**Background**

Builders of welding and assembly fixtures need a pneumatic power clamp that holds panels from both sides of one pivot. We are a specialist maker of clamps, selling through dealers, who want one stocked unit that suits many fixtures. The product is an enclosed air-driven clamp with two arms that swing together.

**Goals**

- Clamp with 270 N·m at 5 bar, both arms together; contact is 150 mm from the pivot.
- Stay shut with no air, against 1,300 N·m.
- Open 97° from arms in line with the body, in under 1 s each way, with a 1.5 kg contact block on each arm.
- Be releasable by hand after an air failure.
- Run one million cycles between overhauls. Cylinder seals must be replaceable with the clamp still on its fixture.

**Constraints**

- 2,000 clamps a year; works cost at most €450.
- At most 450 mm long without the arms, 115 mm wide over them, and 11 kg.
- Filtered air, 6 bar at most. G3/8 connections, usable from any side.
- Existing brackets bolt to any of four sides. Each side has two rows of M10, 8 mm dowel and M10 at 18.4 mm pitch, with the dowels 76.6 mm behind the pivot. Rows are 65 mm apart on the two sides square to the pivot axis and 70 mm apart on the other two.
- An optional proximity probe at each end of the stroke, held by two M5 screws 35 mm apart.
- Weld spatter and grinding dust all round.
- Customers drill the arms for their own contact blocks.
- We turn, mill, grind, hone, broach, saw, weld and assemble. Regular suppliers cast, forge, mould, laser and flame cut, stamp, heat treat, plate and anodise.

## Design

**Two torques, one of them without air**

The brief sets two load cases. Clamping is done by air: 270 N·m at 150 mm is 1,800 N over both arms. Holding has no air behind it: 1,300 N·m is 8.7 kN at the same place. A drive with a fixed ratio serves neither. On a plain crank of about 32 mm radius, 270 N·m needs 8.5 kN of thrust. At 5 bar that is a 147 mm bore, wider than the 115 mm allowed, and it lets go when the air does.

I choose a toggle. The piston pushes a roller pin along a track, and two links join that pin to a crank on the arm shaft. As the links come square to the track, the ratio rises without limit. I let the pin run 0.4 mm past square onto a stop. An opening load then pushes the mechanism harder against that stop, and the clamp stays shut.

Crank and links are both 31.75 mm between centres. A 45 mm crank would cut the link force by 30%, but it adds about 30 mm of stroke, paid for once in the track and once in the tube. That makes some 460 mm, over the limit. The shaft stands 38 mm off the rod line. At 31.75 mm its bearing seat would touch the roller track; at 38 mm there is 6.2 mm of steel between them.

For the bore I compare 50 and 63.5 mm. When locked, the crank's lever to the links is 31.1 mm, so 270 N·m is 8.7 kN in the links. A 63.5 mm piston gives 3,167 mm² × 0.5 MPa = 1,580 N, which makes that force with the links 10° short of square. Friction takes perhaps 4° of this, an estimate still to be tested. The remaining 6° is 0.8 mm of movement at the contact blocks, which a user can set with shims. A 50 mm piston would leave about 0.15 mm, so 63.5 mm it is.

**What 1,300 N·m does inside the head**

Holding puts 1,300 / 0.0311 = 41.8 kN in the links, 20.9 kN in each, and each roller passes its share to the side of its track. A needle row in a roller of this size bears about 6.3 kN. One long enough would be over three times as wide and would take the clamp to about 150 mm over the arms. I use a plain roller, 25.4 mm across and 10.3 mm wide, on a bought bush with a PTFE liner. The bush sees 20,900 / (12.67 × 8.9) = 185 MPa, against 260 MPa at rest.

Roller on track is a line contact 9.1 mm long at about 2,600 MPa. That rules out an aluminium or grey iron head and asks for steel with hardened, ground tracks. The roller pin bends over 7.25 mm from roller to link: 20.9 kN × 7.25 mm on 12.8 mm diameter is 735 MPa, so both pins are hardened 100Cr6. The links are laser cut from C45, 3.8 mm thick and hardened. Their 15.9 mm waist carries 346 MPa, and their eyes press on the crank pin with 20,900 / (12.8 × 2.8) = 583 MPa.

The crankshaft is one forging in 16MnCr5, case hardened, with a 22 mm square at each end. Half the torque on a square is 650 N·m / (0.208 × 21.96³) = 295 MPa in shear. It runs in two full-complement needle bearings that bear about 40 kN each. The links push with 41.8 kN and the arms pull back with 8.7 kN, so each bearing carries 16.5 kN. Beside the crank lie plain bronze thrust bearings 41.5 mm across. The link eyes pass 0.5 mm outside them, which leaves no room for a larger needle cage.

The arms are C45 plate, 24 mm thick and 41 mm wide, flame cut, milled and broached. Each bends at the neck with 4.33 kN × 128 mm, or 82 MPa. They stay unhardened so that customers can drill them. A radial set screw holds each on its square.

The housing splits on the rod line into two mirrored halves. Milling each from solid means starting with 7.5 kg of steel and cutting most of it away. At 4,000 halves a year and €450 a clamp, I forge them, with 4° of draft outside and 7° inside, and machine only what works. Six M6 screws and two dowels close them. Each half is finished on its own, so I allow a small step between them: the rod gland has 0.15 mm of play in its pilot bore.

**A cylinder stacked on the head**

Steel caps would add about 2 kg and break the mass limit, so the caps, front plate, piston and tube are 6061 aluminium. The tube is honed and hard anodised; 6 bar puts only 6 MPa of hoop stress in its 3.25 mm wall. Four M8 tie rods screw into the housing and clamp the stack. The rod is 16 mm, hard chromed, and runs in a bronze gland. The tracks take the links' side force, so the rod carries thrust alone.

At 140 mm/s the contact blocks arrive at the open end with about 0.9 J. A 20 mm cushion sleeve on each side of the piston enters a lip seal for the last 15 mm or so, and the trapped air leaves past an adjustable needle. The rear sleeve is also the nut that holds the piston. Each cap has a G3/8 port on all four sides, and three are plugged. The user pipes the rear cap's fourth directly, and the front cap's through a pilot-operated check valve, whose G1/8 pilot port takes a branch of the closing line. There are no cables or hoses on the clamp.

Needle bearings, lined bushes, seals, screws, dowels, plugs and the check valve are bought.

**Closing it up, and opening it again**

Pins, links, crank and rod end are pressed together first. They drop into the lower half, onto the lower thrust bearing and roller. The rod is screwed in and locked, the upper roller and thrust bearing go on, and the greased head is closed. Then plate, front cap, sleeve, piston, nut, tube and rear cap go on from behind. The arms and the check valve follow. Taking off the four tie rod nuts, and then the cushion nut, gives access to every cylinder seal, with the head shut and still on its bracket.

**Against the brief**

- Clamping, 270 N·m at 5 bar: met by calculation; friction to be tested.
- Holding, 1,300 N·m: with both arms sharing, the roller bushes and shaft bearings allow it. Pins, links, squares and tracks aren't shown to: their hardness must be set and their notched stresses worked out against it, before a proof test. One arm alone would double the shear in its square, and I don't rate it for that. On a side square to the pivot, the load also puts about 30 kN on each bracket dowel (8.67 kN × 227 mm / 65 mm) before bolt friction helps. On the other two sides the same load pulls on the M10 screws, by up to 29 kN each if the body tips about the far pair (8.67 kN × 245 mm / 36.8 mm / 2). Neither joint is shown to hold: pressure in the crossed dowel holes and load on the screws' broken thread must be worked out, then tested.
- Shut without air: met as drawn, by the 0.4 mm past centre; the tolerances from stop to shaft must still be summed against it. Open, only air holds the arms. If it could escape when the supply fails, they could fall shut with their blocks on a loader's hand. So the check valve in the front cap's port traps the opening air until closing air reaches its pilot. Its bleed button empties the cylinder, once open arms are propped, before punching or resealing. Before release, loaded arms must be shown to stay open with the supply cut.
- Opening: missed by about 0.1°; the arms reach 96.9° from in line with the body. The tube must be 0.1 mm longer.
- Swing time: 72.3 mm at 140 mm/s is 0.5 s; to be tested with 1.5 kg blocks.
- Hand release: a punch through the nose and the stop block's 7 mm hole knocks the rod end back; to be tested.
- One million cycles, and sealing against spatter and dust: to be tested.
- Resealing on the fixture: every cylinder seal can be reached. But the rod's spanner flats lie inside the closed head, so only its front thread and lock screw hold it while the cushion nut is undone. Their grip must be worked out against the nut's 25 N·m and thread locker, then tested.
- Length 399 mm of 450 and width 102 mm of 115: met. Mass: 8.5 kg from rough volumes, about 9.7 kg with the walls as drawn. Either meets 11 kg; to be weighed.
- Air: G3/8 on every side, met. The check valve can change places with any plug of its cap; on the two sides square to the pivot axis it then stands 31 mm beyond the arms, which makes 133 mm and misses the 115 mm limit. There it needs a valve at most 25.9 mm high, still to be found.
- Brackets: the pattern is met. The holes of adjoining sides cross, so a screw 16 mm deep has only about 6 mm of full thread.
- Probe: the screw holes are there. The cushion nose passes the port's centre by only 1 to 2 mm at each end, so sensing is to be tested, and the noses lengthened if it fails.
- Drilling the arms: met, in unhardened C45.
- Cost: not costed; quotes and shop times must be summed against the €450 before release. Forged halves, one bush for both pivots, and caps that share their features serve it.

Another weak spot still open is over-shimming. On the thickest shim that 5.5 bar can still lock, I estimate 4.8 to 5.5 bar to release, and more if the pivots run dry. If the line then drops to 5 bar, that clamp may need the punch. I must still work out a shim limit at which 5 bar always opens it.

design.py (build123d, millimetres) builds the pieces and their assembly, and ends with product, the parts list, where each made piece names the folder of its shop programs. Its other words: bodies: what moves as one, the first standing still; joins: how the copies of a body hold; joints: a tree, each at 0 in the pose drawn; flexible: thin and springy; stops: copies that meet at the end of a range; loops: pins that close a linkage; order: each copy with the way it comes from, and how far; show: about six seconds of the product at work; stands: false if it is held, hung or bolted down; mounted: what a wall, door or bench holds; yearly: how many are made in a year; spec: the ratings, loads, sizes and flows of such a product; drives: what moves each axis; tools: tool points with their payload; tolerances: datums, sizes and fits that matter, by piece. Part 1 of 2:

FILE: design.py
"""Enclosed pneumatic toggle clamp with two arms. x runs along the piston rod to the rear, z along the output shaft."""

import functools
import math

from build123d import *


EDGE, SMALL_EDGE = 0.5, 0.3  # lead-in and edge chamfers
POINT = 140  # drill points

# Arms
ARM_LENGTH, ARM_WIDTH, ARM_THICK = 190.5, 41, 24
HUB_R, NECK_R = 28, 8
ARM_REACH = ARM_LENGTH - HUB_R
ARM_SEAT = 27  # from the split to the arm's inner face
SQUARE, SQUARE_PLAY, SQUARE_LEAD = 22, 0.04, 0.8
FLAT_BAND, BROACH_BAND = 0.005, 0.01  # plus or minus, on each ground flat and on each broached wall
ARM_SCREW, ARM_SCREW_L = 8, 10
MID = ARM_SEAT + ARM_THICK  # height of the split and the rod line
POSE = 77  # degrees open

# Toggle
SHAFT_Y = -38
CRANK = LINK = 31.75
OVER_CENTRE = 0.4
CRANK_LEAD = math.degrees(math.asin((-SHAFT_Y - LINK) / CRANK))  # the crank's angle to the rod line, locked
TAKE_UP = 0.2  # degrees that the free arms close past the rod line, to take up the toggle's play
SQUARE_TURN = CRANK_LEAD + TAKE_UP  # the crank's angle to the arms
EYE = (CRANK * math.cos(math.radians(SQUARE_TURN)), -CRANK * math.sin(math.radians(SQUARE_TURN)))  # the crank pin, along and across the arms
CLOSED_X = -CRANK * math.cos(math.radians(CRANK_LEAD)) - OVER_CENTRE  # roller pin, locked
OPEN_X = 40.8  # roller pin with the arms 97 degrees open

# Housing forging; heights count from the split
STOCK, DRAFT, INNER_DRAFT = 1.2, 4, 7
NOSE, NEAR, FAR = -60, -73.5, 46
NEAR_R, FAR_R, HEEL_X, HEEL_R = 32, 45, 21, 16
WAIST_X, FORGED_SIDE, FORGED_END = 38, 44.5, 129.4
RIM, RIB, CROWN = 16, 24.5, 26
RIB_HALF, RIB_NOSE, RIB_NOSE_R, RIB_GUSSET, BOSS_R = 25, -58, 24, -37, 23.5
CROWN_FROM, CROWN_TO, CROWN_WIDTH, CROWN_R, PAD_R = -50, 20, 29, 12, 19.5
RAIL_FRONT, RAIL_INNER, WEB_FRONT = 44.2, 20.7, 118.8  # at their foot
POCKET_FROM, POCKET_TO, POCKET_FLOOR, POCKET_ROOF = 48.5, 109.5, 22, 23
FORGED_WALL = 1.5  # stock on the floors inside

# Mounting block
BLOCK_FROM, BLOCK_END, BLOCK_SIDE, BLOCK_TOP = 40, 125.5, 39.5, 43
NOTCH_HALF, NOTCH_R = 23, 3
MOUNT_FIRST, MOUNT_PITCH, MOUNT_ROW_Y, MOUNT_ROW_Z = 95, 18.4, 32.5, 35
MOUNT_BOLT, MOUNT_DOWEL = 10, 8  # tapped M10 and reamed H7
MOUNT_HOLES = [(MOUNT_FIRST - k * MOUNT_PITCH, d) for k, d in enumerate((MOUNT_BOLT, MOUNT_DOWEL, MOUNT_BOLT))]
MOUNT_DEEP_Y, MOUNT_DEEP_Z = 19, 22.5

# Inside of the housing
CHAMBER = 10.5  # depth in each half
WALL, CORNER_R, SCREW_BOSS_R = 5, 6.5, 7.5  # the rim at the split
STOP_WALL_X, STOP_WALL_HALF = -47.5, 10.5
HOLLOW_FROM, HOLLOW_TO, HOLLOW_HALF = 49, 98, 18  # behind the track
PASSAGE_FROM, PASSAGE_TO, PASSAGE_HALF = 103.5, 121, 9  # between the tail screws
WING_FROM, WING_TO, WING_TOP, WING_DEEP = 18.5, 35, 19, 11.5  # pockets in the cylinder face
TRACK_WIDTH, TRACK_FLOOR, TRACK_RUNOUT = 25.45, 20.6, 0.6  # ground after hardening
TRACK_FRONT, TRACK_REAR = CLOSED_X - TRACK_RUNOUT, OPEN_X + 2.5
JOURNAL, BEARING_D, BEARING_W, SEAT_PRESS = 31.75, 38.1, 12.7, 0.02  # full-complement drawn cup B-208 in an N6 seat
BEARING_PROUD = 0.7  # the cup stands out of its seat and centres the thrust bearing
SEAT_FLOOR = CHAMBER - BEARING_PROUD + BEARING_W
SHAFT_SEAL_D, SHAFT_SEAL_W, SHAFT_EXIT = JOURNAL + 2.4, 2.1, JOURNAL + 0.4  # groove for an O-ring 31 x 1.5
THRUST_D, THRUST_T, THRUST_BORE, END_PLAY = 41.5, 3.4, JOURNAL + 0.2, 0.1
THRUST_RECESS_D, THRUST_RECESS = BEARING_D + 0.2, BEARING_PROUD + 0.2
DOWEL, DOWELS = 10, [(-36.5, -59), (38, 30)]
HEAD_SCREWS = [(-49, -51), (37, -28), (-20, 36.5), (25, 37)]
TAIL_SCREWS = [(108, -16), (108, 16)]
SCREW, SCREW_CLEAR, SCREW_BORE, SCREW_GRIP = 6, 6.6, 11, 8
HEAD_SCREW_L, TAIL_SCREW_L = 16, 25
RELEASE_HEAD, RELEASE_HEAD_T = 16, 1
RELEASE_D, RELEASE_L = 10, 11
STOP_T, STOP_W, STOP_H, STOP_BEVEL, STOP_HOLE, STOP_PLAY = 8, 16, 30, 2, 7, 0.1

# Crankshaft, links and rod end
WEB, CRANK_HUB_R, EYE_R, CRANK_BACK_R, CRANK_WAIST_R, COLLAR_D = 12, 21.5, 14.5, 17.5, 20, 40
COLLAR = CHAMBER - THRUST_T - END_PLAY  # from the split to the ground thrust face
SHAFT_END_D, CENTRE_D, CENTRE_MOUTH, CENTRE_DEEP = JOURNAL - 1, 2.5, 5, 5
PIVOT, LINK_SEAT, AXLE = 15, 12.8, 12.67  # a pin's steps: in the pivot bush, in the links and in the rollers
BUSH_D, BUSH_L, PRESS = 18, 11.7, 0.04
PIN_PLAY = 0.06  # half of it goes when the bush is pressed in
LINK_T, LINK_END_R, LINK_WAIST_R, SIDE_PLAY = 3.8, 10.5, 40, 0.1
ROLLER_D, ROLLER_W = 25.4, 10.3
ROLLER_BORE, ROLLER_BUSH_L = 15.08, 9.5  # for a wrapped bush 1/2 x 19/32 x 3/8 in, whose shaft is 0.498 to 0.499 in
AXLE_PLAY = 0.07  # nearly half of it goes when the bush is pressed in
LINK_Z = WEB / 2 + SIDE_PLAY
ROLLER_Z = LINK_Z + LINK_T + 2 * SIDE_PLAY
SEAT_END, AXLE_END = LINK_Z + LINK_T, ROLLER_Z + ROLLER_W - SIDE_PLAY
# A pin beyond its shoulder, as (z, diameter). The links slip over the axles, and are pressed only on their seats.
CRANK_PIN_END = [(SEAT_END - EDGE, LINK_SEAT), (SEAT_END, LINK_SEAT - 2 * EDGE)]
ROLLER_PIN_END = [(SEAT_END, LINK_SEAT), (ROLLER_Z, AXLE), (AXLE_END - EDGE, AXLE), (AXLE_END, AXLE - 2 * EDGE)]
ROD_END_D, ROD_END_FLATS, ROD_END_NOSE, ROD_END_L, TONGUE_L, NOSE_BEVEL = 24, 20, 15, 44, 12.5, 6
ROD_END_TAP, ROD_END_DRILL, LOCK_X, LOCK_SCREW, LOCK_SCREW_L = 16, 26, 23, 4, 5
STOP_X = CLOSED_X - ROD_END_NOSE

# Cylinder
CAP, CAP_T, PLATE_T = 76.2, 40, 9.5
TUBE_D, TUBE_L = 70, 115
BORE, TUBE_LEAD = 63.5, 1.2
FRONT_X = BLOCK_END + PLATE_T + CAP_T  # the tube's two ends
REAR_X = FRONT_X + TUBE_L
TIE_D, TIE_SQUARE, TIE_CLEAR = 8, 55.6, 8.5
TIE_IN, TIE_OUT, TIE_THREAD = 12, 8.5, 18
TIE_L = TIE_IN + PLATE_T + 2 * CAP_T + TUBE_L + TIE_OUT
PILOT_D, PILOT_L = 63.4, 6
RING_GROOVE, PILOT_GROOVE_D, PILOT_GROOVE_AT = 2.65, 60.3, 2  # for O-rings of 2 mm cord
GALLERY_D, GALLERY_DEEP = 26, 33
CUSHION_D, CUSHION_L, CUSHION_GROOVE_D, CUSHION_GROOVE_W, CUSHION_LIP = 20, 24, 28, 7, 2.5
CUSHION_MOUTH, THROAT_D, THROAT_L = 24, 21, 3  # the bores before and behind a cushioning seal 20 x 28 x 7
THROAT_END = CUSHION_LIP + CUSHION_GROOVE_W + THROAT_L - PILOT_L
CUSHION_NOSE_D, CUSHION_NOSE_L = 17, 5
NUT_KEY, KEY_PLAY, NUT_SOCKET, NUT_THREAD_L = 12, 0.04, 7, 15  # for a 12 mm hexagon key
PORT_AT, PORT_D, PORT_PITCH, PORT_DRILL = 16, 16.66, 1.337, 15  # G3/8, ISO 228
PORT_TAP, PORT_DEEP, PORT_WAY = 12.5, 15.5, 8
PLUG_L, PLUG_KEY, PLUG_SUNK = 10, 8, 0.3  # DIN 906
VALVE_D, VALVE_H, VALVE_INLET, VALVE_INLET_D, VALVE_REACH, VALVE_WAY = 24, 44, 18, 22, 30, 10  # check valve in the front cap's open port
VALVE_PILOT, VALVE_PILOT_DEEP, BLEED_D, BLEED_OUT = 9.73, 8, 6, 3  # G1/8 for the pilot air, and the bleed button
PROBE_SPAN, PROBE_SCREW = 35, 5
NEEDLE_Y, NEEDLE_HEAD, NEEDLE_SUNK = 17.5, 8, 0.5
NEEDLE_THREAD, NEEDLE_PITCH, NEEDLE_DRILL, NEEDLE_SEAT = 6, 0.75, 5.2, 3
NEEDLE_BORE, NEEDLE_TAP, NEEDLE_DEEP, BYPASS_D, BYPASS_Z = 9, 18, 24, 2.5, 16.5
NEEDLE_HEAD_L, NEEDLE_SHANK_L, NEEDLE_STEM_L, NEEDLE_L, NEEDLE_STEM, NEEDLE_TIP = 7, 15.5, 21.5, 26.5, 3.5, 1.5
NEEDLE_GROOVE_AT, NEEDLE_GROOVE_W, NEEDLE_GROOVE_D, SLOT_W, SLOT_DEEP = 3.2, 2, 5.6, 1.5, 1.5
GLAND_D, GLAND_PLAY, GLAND_NOSE, GLAND_TAIL, FLANGE_D, FLANGE_T = 28, 0.05, 15.5, 12, 34, 3
GLAND_GROOVE_AT, GLAND_GROOVE_D = 2, 24.8
GLAND_SEAT = GLAND_D + 0.1  # in the housing, with room for a step between the halves
LIP_GROOVE_D, LIP_L, LIP_D, WIPER_W, ROD_SEAL_W = 22, 1.5, 18, 3.5, 4.5
ROD_D, ROD_L, ROD_PLAY, ROD_FLATS, ROD_FLATS_AT, ROD_FLATS_L = 16, 145.2, 0.06, 13, 4, 10
ROD_THREAD, ROD_PITCH, FRONT_THREAD_L, REAR_THREAD_L = 12, 1.25, 15, 15
ROD_TIP_D, ROD_TIP_L, RELIEF_D, RELIEF_L, SHANK_PLAY = 9.5, 9, 10, 3, 0.04
ROD_LEAD_D, ROD_LEAD_L = 15, 2  # lead-in for wiper and rod seal
SHANK_LEAD_D, SHANK_LEAD_L = 11, 1.5  # lead-in from the thread relief for the piston's O-ring, ISO 3601-2
PISTON_D, PISTON_L, PISTON_BOSS_D, PISTON_BOSS, PISTON_LAND = 63, 30, 54, 1, 2.5
DISH_INNER, DISH_OUTER, DISH_DEEP = 24, 48, 12
CUP_GROOVE_D, CUP_GROOVE_W, BAND_T, BAND_W = 54, 5.3, 1.5, 8
BAND_GROOVE_D = BORE - 2 * BAND_T - 0.15
PISTON_SEAL_D, PISTON_SEAL_W = 14.4, 2.1
LABEL_AT, LABEL_L, LABEL_W, LABEL_R, LABEL_TURN, LABEL_T = 20, 69, 38, 3, 9, 0.15

COARSE = {4: 0.7, 5: 0.8, 6: 1, 8: 1.25, 10: 1.5}
TAP_DRILL = {4: 3.3, 5: 4.2, 6: 5, 8: 6.8, 10: 8.5, 12: 10.8}
SCREW_TAP, SCREW_DRILL = 10, 12.5  # depths
TIE_TAP, TIE_DRILL = 14, 17
PROBE_TAP, PROBE_DRILL = 10, 13


def toggle(opened):
    """Crank pin (x, y) and roller pin x with the arms so many degrees open."""
    angle = math.radians(opened + SQUARE_TURN)
    x, y = -CRANK * math.cos(angle), SHAFT_Y + CRANK * math.sin(angle)
    return x, y, x + math.sqrt(LINK**2 - y**2)


def level(edges, z):
    """The edges that lie flat at height z."""
    return [e for e in edges if abs(e.bounding_box().min.Z - z) < 1e-3 and abs(e.bounding_box().max.Z - z) < 1e-3]


def nearest(edges, point):
    return min(edges, key=lambda e: (e.center() - Vector(point)).length)


def rounded(corners):
    """An outline through corners (x, y, radius)."""
    with BuildSketch() as outline:
        Polygon(*[c[:2] for c in corners], align=None)
        for x, y, radius in corners:
            if radius:
                fillet(outline.vertices().sort_by_distance((x, y, 0))[0], radius)
    return outline.sketch


def section(points, axis="X"):
    """The half section of a round piece through points (along the axis, diameter)."""
    with BuildSketch(Plane.XY if axis == "X" else Plane.ZX) as half:
        Polygon(*[(along, d / 2) for along, d in points], align=None)
    return half.sketch


def hole(*steps, mouth=EDGE):
    """A drilled hole down from z = 0 in steps (diameter, depth), with a chamfered mouth and the drill's point."""
    d, depth = steps[-1]
    points, top = [(0, 0), (0, steps[0][0] + 2 * mouth)], mouth
    for step_d, step_depth in steps:
        points += [(-top, step_d), (-step_depth, step_d)]
        top = step_depth
    points.append((-depth - d / 2 / math.tan(math.radians(POINT / 2)), 0))
    with BuildPart() as form:
        revolve(section(list(dict.fromkeys(points)), "Z"), Axis.Z)
    return form.part


def tapped(size, thread, drill):
    return hole((size, thread), (TAP_DRILL[size], drill))


def tube_section(inner, outer, start, end, edge=EDGE, axis="X"):
    """The half section of a ring with all four edges chamfered."""
    return section([(start, inner + 2 * edge), (start, outer - 2 * edge), (start + edge, outer), (end - edge, outer),
                    (end, outer - 2 * edge), (end, inner + 2 * edge), (end - edge, inner), (start + edge, inner)], axis)


# ---------------------------------------------------------------- housing

def channel_corners(end, radius):
    """Round the rear of the hollow and the rod's passage, from the near side to the far."""
    far = [(end, PASSAGE_HALF, radius), (PASSAGE_FROM, PASSAGE_HALF, 6), (HOLLOW_TO, HOLLOW_HALF, 7)]
    return [(x, -y, r) for x, y, r in reversed(far)] + far


def chamber_outline():
    """The room for crank, links and rod end. It follows the rim, and goes round the stop block, the screws and the dowels."""
    nose, near, far = NOSE + WALL, NEAR + WALL, FAR - WALL
    round_dowel = [(nose, -34, 8), (-41, -48, 15), (-27.5, -52.5, 5), (-27.5, near, CORNER_R)]
    heel = [(HEEL_X - 3, near, HEEL_R - WALL), (29.5, -49, 12), (29.5, -HOLLOW_HALF, 6)]
    shoulder = [(39, HOLLOW_HALF, 10), (17.5, 31, 5), (17.5, far, CORNER_R), (nose, far, FAR_R - WALL)]
    with BuildSketch() as chamber:
        add(rounded([*round_dowel, *heel, *channel_corners(FORGED_END + 9, 0), *shoulder]))
        add(rounded([(NOSE, -2 * STOP_WALL_HALF, 0), (STOP_WALL_X, -STOP_WALL_HALF, 3), (STOP_WALL_X, STOP_WALL_HALF, 3), (NOSE, 2 * STOP_WALL_HALF, 0)]),
            mode=Mode.SUBTRACT)
        with Locations(HEAD_SCREWS[2]):
            Circle(SCREW_BOSS_R, mode=Mode.SUBTRACT)
        x = HEAD_SCREWS[2][0]
        for corner in ((nose, -1.5 * STOP_WALL_HALF), (nose, 1.5 * STOP_WALL_HALF), (x - SCREW_BOSS_R, far), (x + SCREW_BOSS_R, far)):
            fillet(chamber.vertices().sort_by_distance((*corner, 0))[0], CORNER_R)
    return chamber.sketch


def track_outline(width=TRACK_WIDTH):
    """The roller's track, which opens into a hollow behind its last place."""
    half, front, rear = width / 2, TRACK_FRONT, TRACK_REAR
    with BuildSketch() as track:
        add(rounded([(front, half, 0), (front, -half, 0), (rear, -half, 4), (HOLLOW_FROM, -HOLLOW_HALF, 8),
                     *channel_corners(PASSAGE_TO, CORNER_R), (HOLLOW_FROM, HOLLOW_HALF, 8), (rear, half, 4)]))
        with Locations((front, 0)):
            Circle(half)
    return track.sketch


def wing_outline(side):
    """A pocket beside the gland, as (y, z); it lies across the split."""
    return rounded([(side * y, z, CORNER_R) for y, z in ((WING_FROM, -WING_TOP), (WING_TO, -WING_TOP), (WING_TO, WING_TOP), (WING_FROM, WING_TOP))][::side])


def recess_outline():
    """The stop block's seat; the block bears on its front wall."""
    with BuildSketch() as recess:
        with Locations((STOP_X - STOP_T / 2 + STOP_PLAY / 2, 0)):
            RectangleRounded(STOP_T + STOP_PLAY, STOP_W + 2 * STOP_PLAY, 2.7)
    return recess.sketch


@functools.cache
def housing_skin():
    """The outside of a forged half: rim, track rib, shaft boss, and two rails joined by a web."""
    with BuildPart() as skin:
        with BuildSketch(Plane.XY.offset(-STOCK)):
            Rectangle(320, 200)
        extrude(amount=RIM + STOCK)
        # rib over the track, blended into the shaft boss
        with BuildSketch(Plane.XY.offset(RIM)) as rib:
            Polygon((RIB_NOSE, -RIB_HALF), (0, -RIB_HALF), (0, RIB_GUSSET), (145, RIB_GUSSET), (145, RIB_HALF), (RIB_NOSE, RIB_HALF), align=None)
            with Locations((0, SHAFT_Y)):
                Circle(BOSS_R)
            fillet(rib.vertices().group_by(Axis.X)[0], RIB_NOSE_R)
            fillet([v for v in rib.vertices() if abs(v.X) < BOSS_R + 1 and v.Y < 0], 9)
        extrude(amount=RIB - RIM, taper=INNER_DRAFT)
        fillet(level(skin.edges(), RIB), 2.5)
        fillet([nearest(level(skin.edges(), RIM), (40, RIB_HALF, RIM))], 3)
        # low crown over the track, and the pad round the shaft
        with BuildSketch(Plane.XY.offset(RIB)):
            with Locations(((CROWN_FROM + CROWN_TO) / 2, 0)):
                RectangleRounded(CROWN_TO - CROWN_FROM, CROWN_WIDTH, CROWN_R)
            with Locations((0, SHAFT_Y)):
                Circle(PAD_R)
        extrude(amount=CROWN - RIB, taper=50)
        fillet(level(skin.edges(), CROWN) + level(skin.edges(Select.NEW), RIB), 2)
        # rails and rear web
        with BuildSketch(Plane.XY.offset(RIM)):
            add(rounded([(RAIL_FRONT, -80, 0), (155, -80, 0), (155, 80, 0), (RAIL_FRONT, 80, 0), (RAIL_FRONT, RAIL_INNER, 6),
                         (WEB_FRONT, RAIL_INNER, 5), (WEB_FRONT, -RAIL_INNER, 5), (RAIL_FRONT, -RAIL_INNER, 6)]))
        extrude(amount=BLOCK_TOP + STOCK - RIM, taper=INNER_DRAFT)
        fillet([nearest(level(skin.edges(), RIB), (WEB_FRONT, 0, RIB))], 2.5)
        # drafted outline
        with BuildSketch(Plane.XY.offset(-STOCK)):
            add(rounded([(NOSE, NEAR, NEAR_R), (HEEL_X, NEAR, HEEL_R), (WAIST_X, -FORGED_SIDE, 4),
                         (FORGED_END, -FORGED_SIDE, 6), (FORGED_END, FAR, 6), (NOSE, FAR, FAR_R)]))
        extrude(amount=BLOCK_TOP + 3 * STOCK, taper=DRAFT, mode=Mode.INTERSECT)
        fillet([nearest(level(skin.edges(), RIM), (-10, NEAR, RIM))], 2)
    return skin.part


@functools.cache
def side_pockets():
    """The forged pockets under the two rails, open to the split."""
    with BuildPart() as pockets:
        with BuildSketch(Plane.XY.offset(-STOCK)):
            with Locations([((POCKET_FROM + POCKET_TO) / 2, side * (POCKET_FLOOR + 20)) for side in (-1, 1)]):
                RectangleRounded(POCKET_TO - POCKET_FROM, 40, 8)
        extrude(amount=POCKET_ROOF + STOCK, taper=INNER_DRAFT)
        fillet(level(pockets.edges(), POCKET_ROOF), 4)
    return pockets.part


@functools.cache
def housing_half():
    """What both halves share, lying above the split."""
    with BuildPart() as half:
        add(housing_skin())
        add(side_pockets(), mode=Mode.SUBTRACT)
        # split face, rail tops, cylinder face and the two side faces
        with BuildSketch():
            add(rounded([(NOSE - 5, NEAR - 5, 0), (BLOCK_FROM, NEAR - 5, 0), (BLOCK_FROM, -BLOCK_SIDE, EDGE), (BLOCK_END, -BLOCK_SIDE, 0),
                         (BLOCK_END, BLOCK_SIDE, 0), (BLOCK_FROM, BLOCK_SIDE, EDGE), (BLOCK_FROM, FAR + 5, 0), (NOSE - 5, FAR + 5, 0)]))
        extrude(amount=BLOCK_TOP, mode=Mode.INTERSECT)
        chamfer([nearest(level(half.edges(), BLOCK_TOP), (MOUNT_FIRST, side * BLOCK_SIDE, BLOCK_TOP)) for side in (-1, 1)], EDGE)
        # the web stands flush with the cap
        with BuildSketch(Plane.YZ.offset(BLOCK_END)):
            with Locations((0, CAP / 2 + 10)):
                RectangleRounded(2 * NOTCH_HALF, 20, NOTCH_R)
        extrude(amount=-20, mode=Mode.SUBTRACT)
        # chamber, roller track with the hollow behind it, and stop seat
        for outline, depth in ((chamber_outline(), CHAMBER), (track_outline(), TRACK_FLOOR)):
            with BuildPart(mode=Mode.SUBTRACT) as pocket:
                extrude(outline, amount=depth, dir=(0, 0, 1))
                fillet(level(pocket.edges(), depth), EDGE)
        # lead-in for the roller
        with BuildSketch(Plane.XY.offset(CHAMBER)):
            SlotCenterPoint(((TRACK_FRONT + HOLLOW_FROM) / 2, 0), (TRACK_FRONT, 0), TRACK_WIDTH + 2 * EDGE)
        extrude(amount=2 * EDGE, taper=45, mode=Mode.SUBTRACT)
        extrude(recess_outline(), amount=STOP_H / 2 + STOP_PLAY, mode=Mode.SUBTRACT)
        # two pockets under the front plate
        with BuildPart(mode=Mode.SUBTRACT) as wings:
            with BuildSketch(Plane.YZ.offset(BLOCK_END)):
                add([wing_outline(side) for side in (-1, 1)])
            extrude(amount=-WING_DEEP)
            fillet(wings.edges().group_by(Axis.X)[0], EDGE)
        # bearing seat, O-ring groove and shaft exit
        seat, floor = BEARING_D - SEAT_PRESS, SEAT_FLOOR
        with BuildPart(mode=Mode.PRIVATE) as bore:
            revolve(section([(CHAMBER, 0), (CHAMBER, seat + 2 * EDGE), (CHAMBER + EDGE, seat), (floor, seat), (floor, SHAFT_SEAL_D),
                             (floor + SHAFT_SEAL_W, SHAFT_SEAL_D), (floor + SHAFT_SEAL_W, SHAFT_EXIT), (ARM_SEAT, SHAFT_EXIT), (ARM_SEAT, 0)], "Z"), Axis.Z)
        with Locations((0, SHAFT_Y)):
            add(bore.part, mode=Mode.SUBTRACT)
        # half of the release hole, and half of the gland's pilot bore
        revolve(section([(NOSE - 1, 0), (NOSE - 1, RELEASE_D), (STOP_X - STOP_T / 2, RELEASE_D), (STOP_X - STOP_T / 2, 0)]), Axis.X, mode=Mode.SUBTRACT)
        pilot = BLOCK_END + PLATE_T - GLAND_NOSE - EDGE
        revolve(section([(pilot, 0), (pilot, GLAND_SEAT), (BLOCK_END - EDGE, GLAND_SEAT), (BLOCK_END, GLAND_SEAT + 2 * EDGE), (BLOCK_END, 0)]),
                Axis.X, mode=Mode.SUBTRACT)
        # Mounting holes, both ways through each rail: M10, a dowel hole and M10.
        # The screws come from the fixture and reach 16 deep, past the crossing hole; no head or nut lies in the pockets.
        for x, d in MOUNT_HOLES:
            with Locations([(x, side * MOUNT_ROW_Y, BLOCK_TOP) for side in (-1, 1)]):
                add(hole((d, MOUNT_DEEP_Z)), mode=Mode.SUBTRACT)
            with Locations([Plane((x, side * BLOCK_SIDE, MOUNT_ROW_Z), z_dir=(0, side, 0)) for side in (-1, 1)]):
                add(hole((d, MOUNT_DEEP_Y)), mode=Mode.SUBTRACT)
        # tie rod threads
        with Locations([Plane((BLOCK_END, side * TIE_SQUARE / 2, TIE_SQUARE / 2), z_dir=(1, 0, 0)) for side in (-1, 1)]):
            add(tapped(TIE_D, TIE_TAP, TIE_DRILL), mode=Mode.SUBTRACT)
    return half.part


def on_split(places):
    return Locations([Plane((x, y, 0), z_dir=(0, 0, -1)) for x, y in places])


def make_upper_housing():
    with BuildPart() as housing:
        add(housing_half())
        with on_split(DOWELS):
            add(hole((DOWEL + SEAT_PRESS, RIM + 2)), mode=Mode.SUBTRACT)
        with on_split(HEAD_SCREWS + TAIL_SCREWS):
            add(tapped(SCREW, SCREW_TAP, SCREW_DRILL), mode=Mode.SUBTRACT)
    return housing.part


def make_lower_housing():
    with BuildPart() as housing:
        add(housing_half())
        with on_split(DOWELS):
            add(hole((DOWEL - SEAT_PRESS, RIM + 2)), mode=Mode.SUBTRACT)
        for places, length in ((HEAD_SCREWS, HEAD_SCREW_L), (TAIL_SCREWS, TAIL_SCREW_L)):
            with on_split(places):
                add(hole((SCREW_CLEAR, CROWN)), mode=Mode.SUBTRACT)
            with BuildSketch(Plane.XY.offset(length - SCREW_GRIP)):
                with Locations(places):
                    Circle(SCREW_BORE / 2)
            extrude(amount=BLOCK_TOP, mode=Mode.SUBTRACT)
        mirror(about=Plane.XY, mode=Mode.REPLACE)
    return housing.part


def make_stop_block():
    with BuildPart() as block:
        Box(STOP_T, STOP_W, STOP_H)
        chamfer(block.edges().filter_by(Axis.Z), STOP_BEVEL)
        with Locations(Plane.YZ):
            Hole(STOP_HOLE / 2)  # for the release punch
    return block.part


# ---------------------------------------------------------------- shaft, arms and toggle

def crank_outline():
    """Hub and eye, with a deep back on the side that the links push toward, and a waist that clears the rod end."""
    tip, back = Vector(CRANK + EYE_R, 0), Vector(CRANK + EYE_R - CRANK_BACK_R, 0)
    lean = math.acos((CRANK_HUB_R - CRANK_BACK_R) / back.X)
    out, eye = Vector(math.cos(lean), math.sin(lean)), Vector(CRANK, 0)
    from_hub, from_eye = CRANK_HUB_R + CRANK_WAIST_R, EYE_R + CRANK_WAIST_R
    along = (from_hub**2 - from_eye**2 + CRANK**2) / (2 * CRANK)
    waist = Vector(along, -math.sqrt(from_hub**2 - along**2))
    on_hub, on_eye = waist * (CRANK_HUB_R / from_hub), eye + (waist - eye) * (EYE_R / from_eye)
    with BuildSketch() as web:
        with BuildLine():
            ThreePointArc(out * CRANK_HUB_R, (-CRANK_HUB_R, 0), on_hub)
            RadiusArc(on_hub, on_eye, CRANK_WAIST_R)
            RadiusArc(on_eye, tip, -EYE_R)
            RadiusArc(tip, back + out * CRANK_BACK_R, -CRANK_BACK_R)
            Line(back + out * CRANK_BACK_R, out * CRANK_HUB_R)
        make_face()
    return web.sketch


def make_crankshaft():
    """The flats lie square to x and y, and x points along the arms."""
    cone = (CENTRE_MOUTH - CENTRE_D) / 2 / math.tan(math.radians(30))
    with BuildPart() as shaft:
        with BuildSketch():
            add(crank_outline(), rotation=-SQUARE_TURN)
        extrude(amount=WEB / 2)
        # collar, journal and end, with a 60 degree centre hole
        revolve(section([(0, 0), (0, COLLAR_D), (COLLAR, COLLAR_D), (COLLAR, JOURNAL), (ARM_SEAT - 1, JOURNAL), (ARM_SEAT, SHAFT_END_D),
                         (MID - EDGE, SHAFT_END_D), (MID, SHAFT_END_D - 2 * EDGE), (MID, CENTRE_MOUTH), (MID - cone, CENTRE_D),
                         (MID - CENTRE_DEEP, CENTRE_D), (MID - CENTRE_DEEP - 0.45, 0)], "Z"), Axis.Z)
        roots = [(WEB / 2, COLLAR_D / 2), (COLLAR, JOURNAL / 2)]
        fillet([e for z, r in roots for e in level(shaft.edges(), z) if e.geom_type == GeomType.CIRCLE and abs(e.radius - r) < 1e-6], EDGE)
        # four flats, with a radius at their root
        with BuildPart(mode=Mode.PRIVATE) as flat:
            with Locations(((SQUARE - SQUARE_PLAY) / 2, 0, ARM_SEAT)):
                Box(JOURNAL, JOURNAL, ARM_THICK + 1, align=(Align.MIN, Align.CENTER, Align.MIN))
            fillet(flat.edges().filter_by(Axis.Y).group_by(Axis.Z)[0].sort_by(Axis.X)[0], EDGE)
        with PolarLocations(0, 4):
            add(flat.part, mode=Mode.SUBTRACT)
        with Locations((*EYE, WEB / 2)):
            CounterSinkHole(BUSH_D / 2, BUSH_D / 2 + EDGE, WEB, 90)
        mirror(about=Plane.XY)
    return shaft.part


def make_thrust_bearing():
    with BuildPart() as bearing:
        revolve(tube_section(THRUST_BORE, THRUST_D, 0, THRUST_T, SMALL_EDGE, "Z"), Axis.Z)
        # recess over the needle bearing's cup
        revolve(section([(THRUST_T - THRUST_RECESS, 0), (THRUST_T - THRUST_RECESS, THRUST_RECESS_D), (THRUST_T - SMALL_EDGE, THRUST_RECESS_D),
                         (THRUST_T, THRUST_RECESS_D + 2 * SMALL_EDGE), (THRUST_T, 0)], "Z"), Axis.Z, mode=Mode.SUBTRACT)
    return bearing.part


def arm_outline():
    with BuildSketch() as outline:
        Circle(HUB_R)
        Rectangle(ARM_REACH, ARM_WIDTH, align=(Align.MIN, Align.CENTER))
        fillet([v for v in outline.vertices() if 0 < v.X < HUB_R], NECK_R)
    return outline.sketch


def make_arm():
    with BuildPart() as arm:
        extrude(arm_outline(), amount=ARM_THICK)
        chamfer(level(arm.edges(), 0) + level(arm.edges(), ARM_THICK), EDGE)
        Box(SQUARE, SQUARE, 2 * ARM_THICK, mode=Mode.SUBTRACT)
        chamfer(level(arm.edges(Select.LAST), 0) + level(arm.edges(Select.LAST), ARM_THICK), SQUARE_LEAD)
        with Locations(Plane((-HUB_R, 0, ARM_THICK / 2), z_dir=(-1, 0, 0))):
            add(hole((ARM_SCREW, HUB_R - SQUARE / 2 + 1), mouth=1), mode=Mode.SUBTRACT)
    return arm.part


def link_outline():
    """Two eyes with a waist that clears the thrust bearing."""
    span = LINK_END_R + LINK_WAIST_R
    side = math.sqrt(span**2 - (LINK / 2) ** 2)
    x, y = LINK / 2 * LINK_END_R / span, side * LINK_END_R / span
    with BuildSketch() as outline:
        with BuildLine():
            ThreePointArc((x, y), (-LINK_END_R, 0), (x, -y))
            ThreePointArc((x, -y), (LINK / 2, LINK_WAIST_R - side), (LINK - x, -y))
            ThreePointArc((LINK - x, -y), (LINK + LINK_END_R, 0), (LINK - x, y))
            ThreePointArc((LINK - x, y), (LINK / 2, side - LINK_WAIST_R), (x, y))
        make_face()
    return outline.sketch


def make_link():
    with BuildPart() as link:
        extrude(link_outline(), amount=LINK_T)
        with Locations((0, 0), (LINK, 0)):
            Hole((LINK_SEAT - PRESS) / 2)
        chamfer(level(link.edges(Select.LAST), 0), EDGE)  # toward the pins' shoulders
    return link.part


def pin(end):
    """A pivot between two shoulders, which stop the links clear of crank and rod end."""
    with BuildPart() as body:
        revolve(section([(0, 0), (0, PIVOT), (LINK_Z, PIVOT), (LINK_Z, LINK_SEAT), *end, (end[-1][0], 0)], "Z"), Axis.Z)
        fillet(min(level(body.edges(), LINK_Z), key=lambda edge: edge.length), EDGE)
        mirror(about=Plane.XY)
    return body.part


def make_roller_pin():
    return pin(ROLLER_PIN_END)


def make_crank_pin():
    return pin(CRANK_PIN_END)


def make_track_roller():
    with BuildPart() as roller:
        revolve(tube_section(ROLLER_BORE, ROLLER_D, -ROLLER_W / 2, ROLLER_W / 2, SMALL_EDGE, "Z"), Axis.Z)
    return roller.part


def make_pivot_bush():
    with BuildPart() as bush:
        revolve(tube_section(PIVOT + PIN_PLAY, BUSH_D + PRESS, -BUSH_L / 2, BUSH_L / 2, axis="Z"), Axis.Z)
    return bush.part


def make_rod_end():
    with BuildPart() as end:
        revolve(section([(-ROD_END_NOSE, 0), (-ROD_END_NOSE, ROD_END_D - 2 * NOSE_BEVEL), (NOSE_BEVEL - ROD_END_NOSE, ROD_END_D),
                         (ROD_END_L - EDGE, ROD_END_D), (ROD_END_L, ROD_END_D - 2 * EDGE), (ROD_END_L, 0)]), Axis.X)
        # tongue and flats
        with BuildSketch(Plane.XZ):
            Rectangle(2 * ROD_END_NOSE, WEB)
            with Locations((TONGUE_L, 0)):
                Rectangle(ROD_END_L, ROD_END_FLATS, align=(Align.MIN, Align.CENTER))
        extrude(amount=ROD_END_D, both=True, mode=Mode.INTERSECT)
        with Locations([Plane((0, 0, side * WEB / 2), z_dir=(0, 0, side)) for side in (-1, 1)]):
            add(hole((BUSH_D, WEB / 2)), mode=Mode.SUBTRACT)
        with Locations(Plane.YZ.offset(ROD_END_L)):
            add(tapped(ROD_THREAD, ROD_END_TAP, ROD_END_DRILL), mode=Mode.SUBTRACT)
        with Locations((LOCK_X, 0, ROD_END_FLATS / 2)):
            add(hole((LOCK_SCREW, ROD_END_FLATS / 2 - 3)), mode=Mode.SUBTRACT)
    return end.part


# ---------------------------------------------------------------- cylinder

def make_piston_rod():
    """From the shoulder that the rod end seats on."""
    shank, tail = ROD_THREAD - SHANK_PLAY, ROD_L + CUSHION_L + PISTON_L
    tip, relief, end = -FRONT_THREAD_L - ROD_TIP_L, tail + 1 - RELIEF_L, tail + REAR_THREAD_L
    with BuildPart() as rod:
        revolve(section([(tip, 0), (tip, ROD_TIP_D - 2 * EDGE), (tip + EDGE, ROD_TIP_D), (-FRONT_THREAD_L, ROD_TIP_D),
                         (ROD_PITCH - FRONT_THREAD_L, ROD_THREAD), (-RELIEF_L, ROD_THREAD), (-RELIEF_L, RELIEF_D), (0, RELIEF_D),
                         (0, ROD_LEAD_D), (ROD_LEAD_L, ROD_D), (ROD_L - ROD_LEAD_L, ROD_D), (ROD_L, ROD_LEAD_D), (ROD_L, shank),
                         (relief - SHANK_LEAD_L, shank), (relief, SHANK_LEAD_D), (relief, RELIEF_D), (tail + 1, RELIEF_D), (tail + 1, ROD_THREAD),
                         (end - 1, ROD_THREAD), (end, RELIEF_D), (end, 0)]), Axis.X)
        with Locations([(ROD_FLATS_AT + ROD_FLATS_L / 2, 0, side * (ROD_FLATS / 2 + 2)) for side in (-1, 1)]):
            Box(ROD_FLATS_L, ROD_D, 4, mode=Mode.SUBTRACT)  # spanner flats
    return rod.part


CUP_GROOVES = (PISTON_BOSS + PISTON_LAND, PISTON_L - PISTON_BOSS - PISTON_LAND - CUP_GROOVE_W)
BAND_GROOVE = (PISTON_L - BAND_W) / 2


def groove(start, width, root, mouth):
    return section([(start, root), (start + width, root), (start + width, mouth), (start, mouth)])


def make_piston():
    front, back = PISTON_BOSS, PISTON_L - PISTON_BOSS
    with BuildPart() as piston:
        revolve(section([(0, PISTON_SEAL_D), (0, PISTON_BOSS_D), (front, PISTON_BOSS_D), (front, PISTON_D - 2 * EDGE), (front + EDGE, PISTON_D),
                         (back - EDGE, PISTON_D), (back, PISTON_D - 2 * EDGE), (back, PISTON_BOSS_D), (PISTON_L, PISTON_BOSS_D),
                         (PISTON_L, ROD_THREAD + 2 * EDGE), (PISTON_L - EDGE, ROD_THREAD), (PISTON_SEAL_W, ROD_THREAD), (PISTON_SEAL_W, PISTON_SEAL_D)]), Axis.X)
        for start in CUP_GROOVES:
            revolve(groove(start, CUP_GROOVE_W, CUP_GROOVE_D, BORE), Axis.X, mode=Mode.SUBTRACT)
        revolve(groove(BAND_GROOVE, BAND_W, BAND_GROOVE_D, BORE), Axis.X, mode=Mode.SUBTRACT)
        for start in (0, PISTON_L - DISH_DEEP):
            revolve(groove(start, DISH_DEEP, DISH_INNER, DISH_OUTER), Axis.X, mode=Mode.SUBTRACT)
    return piston.part


def cushion_section():
    """From the face that bears on the piston to the tapered nose."""
    return section([(0, ROD_THREAD + 2 * EDGE), (0, CUSHION_D - 2 * EDGE), (EDGE, CUSHION_D), (CUSHION_L - CUSHION_NOSE_L, CUSHION_D),
                    (CUSHION_L, CUSHION_NOSE_D), (CUSHION_L, ROD_THREAD + 2 * EDGE), (CUSHION_L - EDGE, ROD_THREAD), (EDGE, ROD_THREAD)])


def make_cushion_sleeve():
    with BuildPart() as sleeve:
        revolve(cushion_section(), Axis.X)
    return sleeve.part


def make_cushion_nut():
    with BuildPart() as nut:
        revolve(cushion_section(), Axis.X)
        # a key socket, which leaves the taper whole for the seal's lip
        with BuildSketch(Plane.YZ.offset(CUSHION_L)):
            RegularPolygon(NUT_KEY / 2 + KEY_PLAY, 6, major_radius=False)
        extrude(amount=-NUT_SOCKET, mode=Mode.SUBTRACT)
    return nut.part


WIPER_AT, ROD_SEAL_AT = LIP_L - GLAND_NOSE, GLAND_TAIL - LIP_L - ROD_SEAL_W


def make_gland():
    """From the flange face that bears on the front cap."""
    d, bore = GLAND_D - GLAND_PLAY, ROD_D + ROD_PLAY
    with BuildPart() as gland:
        revolve(section([(-GLAND_NOSE, LIP_D), (-GLAND_NOSE, d - 2 * EDGE), (EDGE - GLAND_NOSE, d), (-FLANGE_T, d), (-FLANGE_T, FLANGE_D),
                         (0, FLANGE_D), (0, d), (GLAND_TAIL - EDGE, d), (GLAND_TAIL, d - 2 * EDGE), (GLAND_TAIL, bore + 2 * EDGE),
                         (GLAND_TAIL - EDGE, bore), (WIPER_AT, bore), (WIPER_AT, LIP_D)]), Axis.X)
        revolve(groove(GLAND_GROOVE_AT, RING_GROOVE, GLAND_GROOVE_D, FLANGE_D), Axis.X, mode=Mode.SUBTRACT)
        revolve(groove(WIPER_AT, WIPER_W, 0, LIP_GROOVE_D), Axis.X, mode=Mode.SUBTRACT)
        revolve(groove(ROD_SEAL_AT, ROD_SEAL_W, 0, LIP_GROOVE_D), Axis.X, mode=Mode.SUBTRACT)
    return gland.part


def cap_outline():
    """The square of plate and caps, with the tie rod holes."""
    with BuildSketch(Plane.YZ) as outline:
        Rectangle(CAP, CAP)
        chamfer(outline.vertices(), EDGE)
        with GridLocations(TIE_SQUARE, TIE_SQUARE, 2, 2):
            Circle(TIE_CLEAR / 2, mode=Mode.SUBTRACT)
    return outline.sketch


def make_front_plate():
    """From the face that bears on the housing."""
    with BuildPart() as plate:
        extrude(cap_outline(), amount=PLATE_T)
        revolve(section([(0, 0), (0, GLAND_D), (PLATE_T - FLANGE_T, GLAND_D), (PLATE_T - FLANGE_T, FLANGE_D + EDGE),
                         (PLATE_T - EDGE, FLANGE_D + EDGE), (PLATE_T, FLANGE_D + 3 * EDGE), (PLATE_T, 0)]), Axis.X, mode=Mode.SUBTRACT)
    return plate.part


SIDES = [(0, 1), (-1, 0), (0, -1), (1, 0)]  # top, near, bottom and far, as (y, z)


def cap_side(x, y, z):
    return Plane((x, y * CAP / 2, z * CAP / 2), x_dir=(1, 0, 0), z_dir=(0, y, z))


@functools.cache
def cap_body():
    """What both caps share. The tube seats at x = 0 and the body lies toward +x."""
    with BuildPart() as cap:
        extrude(cap_outline(), amount=CAP_T)
        # pilot with its O-ring groove
        revolve(section([(0, 0), (0, PILOT_D), (EDGE - PILOT_L, PILOT_D), (-PILOT_L, PILOT_D - 2 * EDGE), (-PILOT_L, 0)]), Axis.X)
        revolve(groove(-PILOT_GROOVE_AT - RING_GROOVE, RING_GROOVE, PILOT_GROOVE_D, BORE), Axis.X, mode=Mode.SUBTRACT)
        # mouth, cushion ring groove, the throat that backs the ring, and the gallery
        lip, floor = CUSHION_LIP - PILOT_L, GALLERY_DEEP - PILOT_L
        revolve(section([(-PILOT_L, 0), (-PILOT_L, CUSHION_MOUTH + 2 * EDGE), (EDGE - PILOT_L, CUSHION_MOUTH), (lip, CUSHION_MOUTH), (lip, THROAT_D),
                         (THROAT_END, THROAT_D), (THROAT_END, GALLERY_D), (floor, GALLERY_D), (floor, 0)]), Axis.X, mode=Mode.SUBTRACT)
        revolve(groove(lip, CUSHION_GROOVE_W, 0, CUSHION_GROOVE_D), Axis.X, mode=Mode.SUBTRACT)
        # a G3/8 port on each side
        with Locations([cap_side(PORT_AT, *side) for side in SIDES]):
            add(hole((PORT_D, PORT_TAP), (PORT_DRILL, PORT_DEEP), mouth=0.8), mode=Mode.SUBTRACT)
            add(hole((PORT_WAY, (CAP - GALLERY_D) / 2 + 2)), mode=Mode.SUBTRACT)
        # screw holes for a proximity probe
        with Locations([Pos(0, 0, side * PROBE_SPAN / 2) * cap_side(PORT_AT, -1, 0).location for side in (-1, 1)]):
            add(tapped(PROBE_SCREW, PROBE_TAP, PROBE_DRILL), mode=Mode.SUBTRACT)
        # cushion bypass: from the pilot's face past the needle into the supply port
        with Locations((PORT_AT, NEEDLE_Y, CAP / 2)):
            add(hole((NEEDLE_HEAD, NEEDLE_BORE), (NEEDLE_THREAD, NEEDLE_TAP), (NEEDLE_DRILL, NEEDLE_DEEP)), mode=Mode.SUBTRACT)
            add(hole((NEEDLE_SEAT, CAP / 2 - 1)), mode=Mode.SUBTRACT)
        with Locations(Plane((-PILOT_L, NEEDLE_Y, BYPASS_Z), z_dir=(-1, 0, 0))):
            add(hole((BYPASS_D, PILOT_L + PORT_AT), mouth=0), mode=Mode.SUBTRACT)
    return cap.part


def make_rear_cap():
    return cap_body()


def make_front_cap():
    seat = CAP_T - GLAND_TAIL - EDGE
    with BuildPart() as cap:
        add(cap_body())
        # the gallery runs through to the gland's seat
        revolve(section([(THROAT_END, 0), (THROAT_END, GALLERY_D), (seat, GALLERY_D), (seat, GLAND_D), (CAP_T - EDGE, GLAND_D),
                         (CAP_T, GLAND_D + 2 * EDGE), (CAP_T, 0)]), Axis.X, mode=Mode.SUBTRACT)
        mirror(about=Plane.YZ, mode=Mode.REPLACE)
    return cap.part


def make_tube():
    with BuildPart() as tube:
        revolve(section([(0, BORE + 1), (0, TUBE_D), (TUBE_L, TUBE_D), (TUBE_L, BORE + 1), (TUBE_L - TUBE_LEAD, BORE), (TUBE_LEAD, BORE)]), Axis.X)
    return tube.part


def make_tie_rod():
    with BuildPart() as rod:
        with BuildSketch(Plane.YZ):
            Circle(TIE_D / 2)
        extrude(amount=TIE_L)
        chamfer(rod.edges().filter_by(GeomType.CIRCLE), 0.8)
    return rod.part


def make_cushion_needle():
    """From its slotted top, pointing to -z."""
    head, relief = NEEDLE_HEAD - 0.1, NEEDLE_THREAD - 1.2
    ring = NEEDLE_GROOVE_AT + NEEDLE_GROOVE_W
    with BuildPart() as needle:
        revolve(section([(0, 0), (0, head - 2 * EDGE), (-EDGE, head), (-NEEDLE_GROOVE_AT, head), (-NEEDLE_GROOVE_AT, NEEDLE_GROOVE_D),
                         (-ring, NEEDLE_GROOVE_D), (-ring, head), (-NEEDLE_HEAD_L, head), (-NEEDLE_HEAD_L, relief), (-NEEDLE_HEAD_L - 2, relief),
                         (-NEEDLE_HEAD_L - 2, NEEDLE_THREAD), (0.6 - NEEDLE_SHANK_L, NEEDLE_THREAD), (-NEEDLE_SHANK_L, relief),
                         (-NEEDLE_SHANK_L, NEEDLE_STEM), (-NEEDLE_STEM_L, NEEDLE_STEM), (-NEEDLE_L, NEEDLE_TIP), (-NEEDLE_L, 0)], "Z"), Axis.Z)
        Box(NEEDLE_HEAD, SLOT_W, 2 * SLOT_DEEP, mode=Mode.SUBTRACT)
    return needle.part


# ---------------------------------------------------------------- bought parts

def needle_ring(bore, raceway, outer, width, lip):
    """A needle bearing without an inner ring: the row of needles stands proud between two lips."""
    with BuildPart() as body:
        revolve(section([(0, bore + 0.8), (0, outer - 2 * EDGE), (EDGE, outer), (width - EDGE, outer), (width, outer - 2 * EDGE), (width, bore + 0.8),
                         (width - lip, bore + 0.8), (width - lip, raceway), (width - lip - 0.3, raceway), (width - lip - 0.3, bore),
                         (lip + 0.3, bore), (lip + 0.3, raceway), (lip, raceway), (lip, bore + 0.8)], "Z"), Axis.Z)
    return body.part


def make_roller_bush():
    with BuildPart() as bush:
        revolve(tube_section(AXLE + AXLE_PLAY, ROLLER_BORE + PRESS, -ROLLER_BUSH_L / 2, ROLLER_BUSH_L / 2, SMALL_EDGE, "Z"), Axis.Z)
    return bush.part


def o_ring(bore, cord):
    with BuildPart() as body:
        Torus((bore + cord) / 2, cord / 2)
    return body.part


def cup_seal(inner, outer, width, inner_lip, outer_lip):
    """A U-section seal with its heel at x = 0; the lips flare past the heel by their preload."""
    third = (outer - inner) / 3
    with BuildPart() as seal:
        revolve(section([(0, inner + 0.3), (0, outer - 0.3), (width - 0.7, outer + outer_lip), (width, outer - 0.3), (width, outer - 0.7 * third),
                         (width * 0.45, outer - 1.2 * third), (width * 0.45, inner + 1.2 * third), (width, inner + 0.7 * third),
                         (width, inner + 0.3), (width - 0.7, inner - inner_lip)]), Axis.X)
    return seal.part


def make_wiper():
    with BuildPart() as wiper:
        revolve(section([(0.1, LIP_GROOVE_D), (WIPER_W - 0.1, LIP_GROOVE_D), (WIPER_W - 0.1, ROD_D + 0.6), (0.6, ROD_D + 0.6),
                         (-LIP_L, ROD_D - 0.4), (-LIP_L, ROD_D + 0.8), (0.1, LIP_D - 0.2)]), Axis.X)
    return wiper.part


def make_cushion_ring():
    """The lip, at x = 0, faces the piston: it holds the trapped air and lets the supply pass."""
    with BuildPart() as seal:
        revolve(section([(CUSHION_GROOVE_W, CUSHION_D + 2), (CUSHION_GROOVE_W, CUSHION_GROOVE_D), (0, CUSHION_GROOVE_D), (0, CUSHION_D + 4),
                         (3.5, CUSHION_D + 3.4), (0.5, CUSHION_D + 1.2), (1.2, CUSHION_D - 0.4)]), Axis.X)
    return seal.part


def make_guide_band():
    with BuildPart() as band:
        revolve(groove(0.05, BAND_W - 0.1, BAND_GROOVE_D, BAND_GROOVE_D + 2 * BAND_T), Axis.X, revolution_arc=357)
    return band.part


def socket_screw(d, length, key, head_d=0, head_h=0):
    """A cap screw, or without a head a set screw or plug."""
    top, across = head_h, head_d or d
    with BuildPart() as screw:
        points = [(-length, 0), (-length, d - 1.2), (0.6 - length, d), *([(0, d), (0, head_d)] if head_d else []), (top - EDGE, across), (top, across - 2 * EDGE), (top, 0)]
        revolve(section(points, "Z"), Axis.Z)
        with BuildSketch(Plane.XY.offset(top)):
            RegularPolygon(key / 2, 6, major_radius=False)
        extrude(amount=-0.65 * key, mode=Mode.SUBTRACT)
    return screw.part


def make_nut():
    """ISO 4032 M8."""
    with BuildPart() as nut:
        with BuildSketch():
            RegularPolygon(13 / 2, 6, major_radius=False)
        extrude(amount=6.8)
        revolve(section([(0, TIE_D), (0, 13), (0.8, 15.2), (6, 15.2), (6.8, 13), (6.8, TIE_D)], "Z"), Axis.Z, mode=Mode.INTERSECT)
    return nut.part


def make_dowel():
    with BuildPart() as dowel:
        Cylinder(DOWEL / 2, 2 * RIM, align=(Align.CENTER, Align.CENTER, Align.MIN))
        chamfer(dowel.edges().filter_by(GeomType.CIRCLE), EDGE)
    return dowel.part


def make_release_plug():
    stem = STOP_HOLE + 0.4
    with BuildPart() as plug:
        revolve(section([(-RELEASE_HEAD_T, 0), (-RELEASE_HEAD_T, RELEASE_HEAD - 2), (0, RELEASE_HEAD), (0, stem), (RELEASE_L - 1, stem),
                         (RELEASE_L, stem - 1), (RELEASE_L, stem - 2), (0, stem - 2), (0, 0)]), Axis.X)
    return plug.part

def make_check_valve():
    """From the cap's face that it seats on, with the inlet toward +x and the pilot port on top; its poppet isn't drawn."""
    with BuildPart() as valve:
        revolve(section([(-PLUG_L, 0), (-PLUG_L, PORT_D - 1.2), (0.6 - PLUG_L, PORT_D), (0, PORT_D), (0, VALVE_D),
                         (VALVE_H - EDGE, VALVE_D), (VALVE_H, VALVE_D - 2 * EDGE), (VALVE_H, 0)], "Z"), Axis.Z)
        # inlet arm, and the bleed button opposite
        for way, d, reach in ((1, VALVE_INLET_D, VALVE_REACH), (-1, BLEED_D, VALVE_D / 2 + BLEED_OUT)):
            with Locations(Plane((0, 0, VALVE_INLET), z_dir=(way, 0, 0))):
                Cylinder(d / 2, reach, align=(Align.CENTER, Align.CENTER, Align.MIN))
        with Locations(Plane((VALVE_REACH, 0, VALVE_INLET), z_dir=(1, 0, 0))):
            add(hole((PORT_D, PORT_TAP), (PORT_WAY, VALVE_REACH), mouth=0.8), mode=Mode.SUBTRACT)
        with Locations(Plane((0, 0, -PLUG_L), z_dir=(0, 0, -1))):
            add(hole((VALVE_WAY, PLUG_L + VALVE_INLET + PORT_WAY / 2 + 1)), mode=Mode.SUBTRACT)
        with Locations((0, 0, VALVE_H)):
            add(hole((VALVE_PILOT, VALVE_PILOT_DEEP)), mode=Mode.SUBTRACT)
    return valve.part


def make_label():
    with BuildPart() as label:
        revolve(groove(0, LABEL_L, TUBE_D, TUBE_D + 2 * LABEL_T), Axis.X, revolution_arc=180)
        with BuildSketch():
            RectangleRounded(LABEL_L, LABEL_W, LABEL_R, align=(Align.MIN, Align.CENTER))
        extrude(amount=TUBE_D, mode=Mode.INTERSECT)
    return label.part


# ---------------------------------------------------------------- assembly

CRANK_X, CRANK_Y, ROLLER_X = toggle(POSE)
LINK_ANGLE = math.degrees(math.atan2(CRANK_Y, CRANK_X - ROLLER_X))
ROD_X = ROLLER_X + ROD_END_L
PISTON_X = ROD_X + ROD_L + CUSHION_L
GLAND_X = BLOCK_END + PLATE_T
PORT_X = (FRONT_X - PORT_AT, REAR_X + PORT_AT)
TIES = [(y * TIE_SQUARE / 2, z * TIE_SQUARE / 2) for y in (-1, 1) for z in (-1, 1)]
CLOSE, OPEN = ROLLER_X - CLOSED_X, ROLLER_X - OPEN_X

if __name__ == "__main__":
    line = Pos(0, 0, MID)
    along, back, flip = Rot(0, 90, 0), Rot(0, 0, 180), Rot(180, 0, 0)
    shaft = line * Pos(0, SHAFT_Y)
    arms = shaft * Rot(0, 0, 180 - POSE)
    halves = (Location(), flip)
    roller_pin, crank_pin = line * Pos(ROLLER_X, 0), line * Pos(CRANK_X, CRANK_Y)
    axles = [roller_pin * half * Pos(0, 0, ROLLER_Z + ROLLER_W / 2) for half in halves]
    gland, piston = line * Pos(GLAND_X, 0), line * Pos(PISTON_X, 0)
    caps = (line * Pos(FRONT_X, 0) * back, line * Pos(REAR_X, 0))
    needles = [line * Pos(x, NEEDLE_Y, CAP / 2 - NEEDLE_SUNK) for x in PORT_X]

    arm, link, bush, tie_rod, needle = make_arm(), make_link(), make_pivot_bush(), make_tie_rod(), make_cushion_needle()
    bearing = needle_ring(JOURNAL + 0.03, JOURNAL + 5, BEARING_D, BEARING_W, 1)
    roller, roller_bush = make_track_roller(), make_roller_bush()
    shaft_ring, tube_ring, needle_seal = o_ring(31, 1.5), o_ring(60, 2), o_ring(5.5, 1.5)
    piston_seal, cushion_ring = cup_seal(CUP_GROOVE_D, BORE, CUP_GROOVE_W - EDGE, 0.5, 0.8), make_cushion_ring()
    head_screw, tail_screw = (socket_screw(SCREW, length, 5, 10, 6) for length in (HEAD_SCREW_L, TAIL_SCREW_L))
    arm_screw, plug = socket_screw(ARM_SCREW, ARM_SCREW_L, 4), socket_screw(PORT_D, PLUG_L, PLUG_KEY)
    dowel, nut, thrust = make_dowel(), make_nut(), make_thrust_bearing()

    assembly = Compound(children=[
        line * make_lower_housing(),  # Lower housing-1
        line * make_upper_housing(),  # Upper housing-1
        *[line * Pos(x, y, -RIM) * dowel for x, y in DOWELS],  # Dowel
        *[line * Pos(x, y, SCREW_GRIP - HEAD_SCREW_L) * flip * head_screw for x, y in HEAD_SCREWS],  # Head screw
        *[line * Pos(x, y, SCREW_GRIP - TAIL_SCREW_L) * flip * tail_screw for x, y in TAIL_SCREWS],  # Tail screw
        line * Pos(STOP_X - STOP_T / 2, 0) * make_stop_block(),  # Stop block-1
        line * Pos(NOSE + 0.1, 0) * make_release_plug(),  # Release plug-1
        *[shaft * half * Pos(0, 0, CHAMBER - BEARING_PROUD) * bearing for half in halves],  # Needle bearing
        *[shaft * half * Pos(0, 0, SEAT_FLOOR + SHAFT_SEAL_W / 2) * shaft_ring for half in halves],  # Shaft O-ring
        *[shaft * half * Pos(0, 0, CHAMBER - THRUST_T) * thrust for half in halves],  # Thrust bearing
        arms * make_crankshaft(),  # Crankshaft-1
        *[arms * half * Pos(0, 0, ARM_SEAT) * arm for half in halves],  # Arm
        *[arms * half * Pos((SQUARE_PLAY - SQUARE) / 2 - ARM_SCREW_L, 0, ARM_SEAT + ARM_THICK / 2) * Rot(0, -90, 0) * arm_screw for half in halves],  # Arm screw
        *[place * bush for place in (crank_pin, roller_pin)],  # Pivot bush
        crank_pin * make_crank_pin(),  # Crank pin-1
        roller_pin * make_roller_pin(),  # Roller pin-1
        *[roller_pin * Rot(0, 0, LINK_ANGLE) * half * Pos(0, 0, LINK_Z) * link for half in halves],  # Link
        *[place * roller for place in axles],  # Track roller
        *[place * roller_bush for place in axles],  # Roller bush
        roller_pin * make_rod_end(),  # Rod end-1
        roller_pin * Pos(LOCK_X, 0, ROD_TIP_D / 2 + LOCK_SCREW_L) * socket_screw(LOCK_SCREW, LOCK_SCREW_L, 2),  # Lock screw-1
        line * Pos(ROD_X, 0) * make_piston_rod(),  # Piston rod-1
        piston * back * make_cushion_sleeve(),  # Cushion sleeve-1
        piston * make_piston(),  # Piston-1
        piston * Pos(PISTON_L, 0) * make_cushion_nut(),  # Cushion nut-1
        piston * Pos(PISTON_SEAL_W / 2, 0) * along * o_ring(11.5, 1.5),  # Piston O-ring-1
        piston * Pos(CUP_GROOVES[0] + CUP_GROOVE_W, 0) * back * piston_seal,  # Cup seal-1
        piston * Pos(CUP_GROOVES[1], 0) * piston_seal,  # Cup seal-2
        piston * Pos(BAND_GROOVE, 0) * make_guide_band(),  # Guide band-1
        line * Pos(BLOCK_END, 0) * make_front_plate(),  # Front plate-1
        gland * make_gland(),  # Gland-1
        gland * Pos(GLAND_GROOVE_AT + RING_GROOVE / 2, 0) * along * o_ring(24.5, 2),  # Gland O-ring-1
        gland * Pos(WIPER_AT, 0) * make_wiper(),  # Wiper-1
        gland * Pos(ROD_SEAL_AT, 0) * cup_seal(ROD_D, LIP_GROOVE_D, ROD_SEAL_W - EDGE, 0.6, 0.4),  # Rod seal-1
        line * Pos(FRONT_X, 0) * make_front_cap(),  # Front cap-1
        line * Pos(REAR_X, 0) * make_rear_cap(),  # Rear cap-1
        line * Pos(FRONT_X, 0) * make_tube(),  # Tube-1
        *[cap * Pos(-PILOT_GROOVE_AT - RING_GROOVE / 2, 0) * along * tube_ring for cap in caps],  # Tube O-ring
        *[cap * Pos(CUSHION_LIP - PILOT_L, 0) * cushion_ring for cap in caps],  # Cushion ring
        *[place * needle for place in needles],  # Cushion needle
        *[place * Pos(0, 0, -NEEDLE_GROOVE_AT - NEEDLE_GROOVE_W / 2) * needle_seal for place in needles],  # Needle O-ring
        *[line * cap_side(x, *side).location * Pos(0, 0, -PLUG_SUNK) * plug for x in PORT_X for side in SIDES[:3]],  # Port plug
        line * cap_side(PORT_X[0], *SIDES[3]).location * make_check_valve(),  # Check valve-1
        *[line * Pos(BLOCK_END - TIE_IN, y, z) * tie_rod for y, z in TIES],  # Tie rod
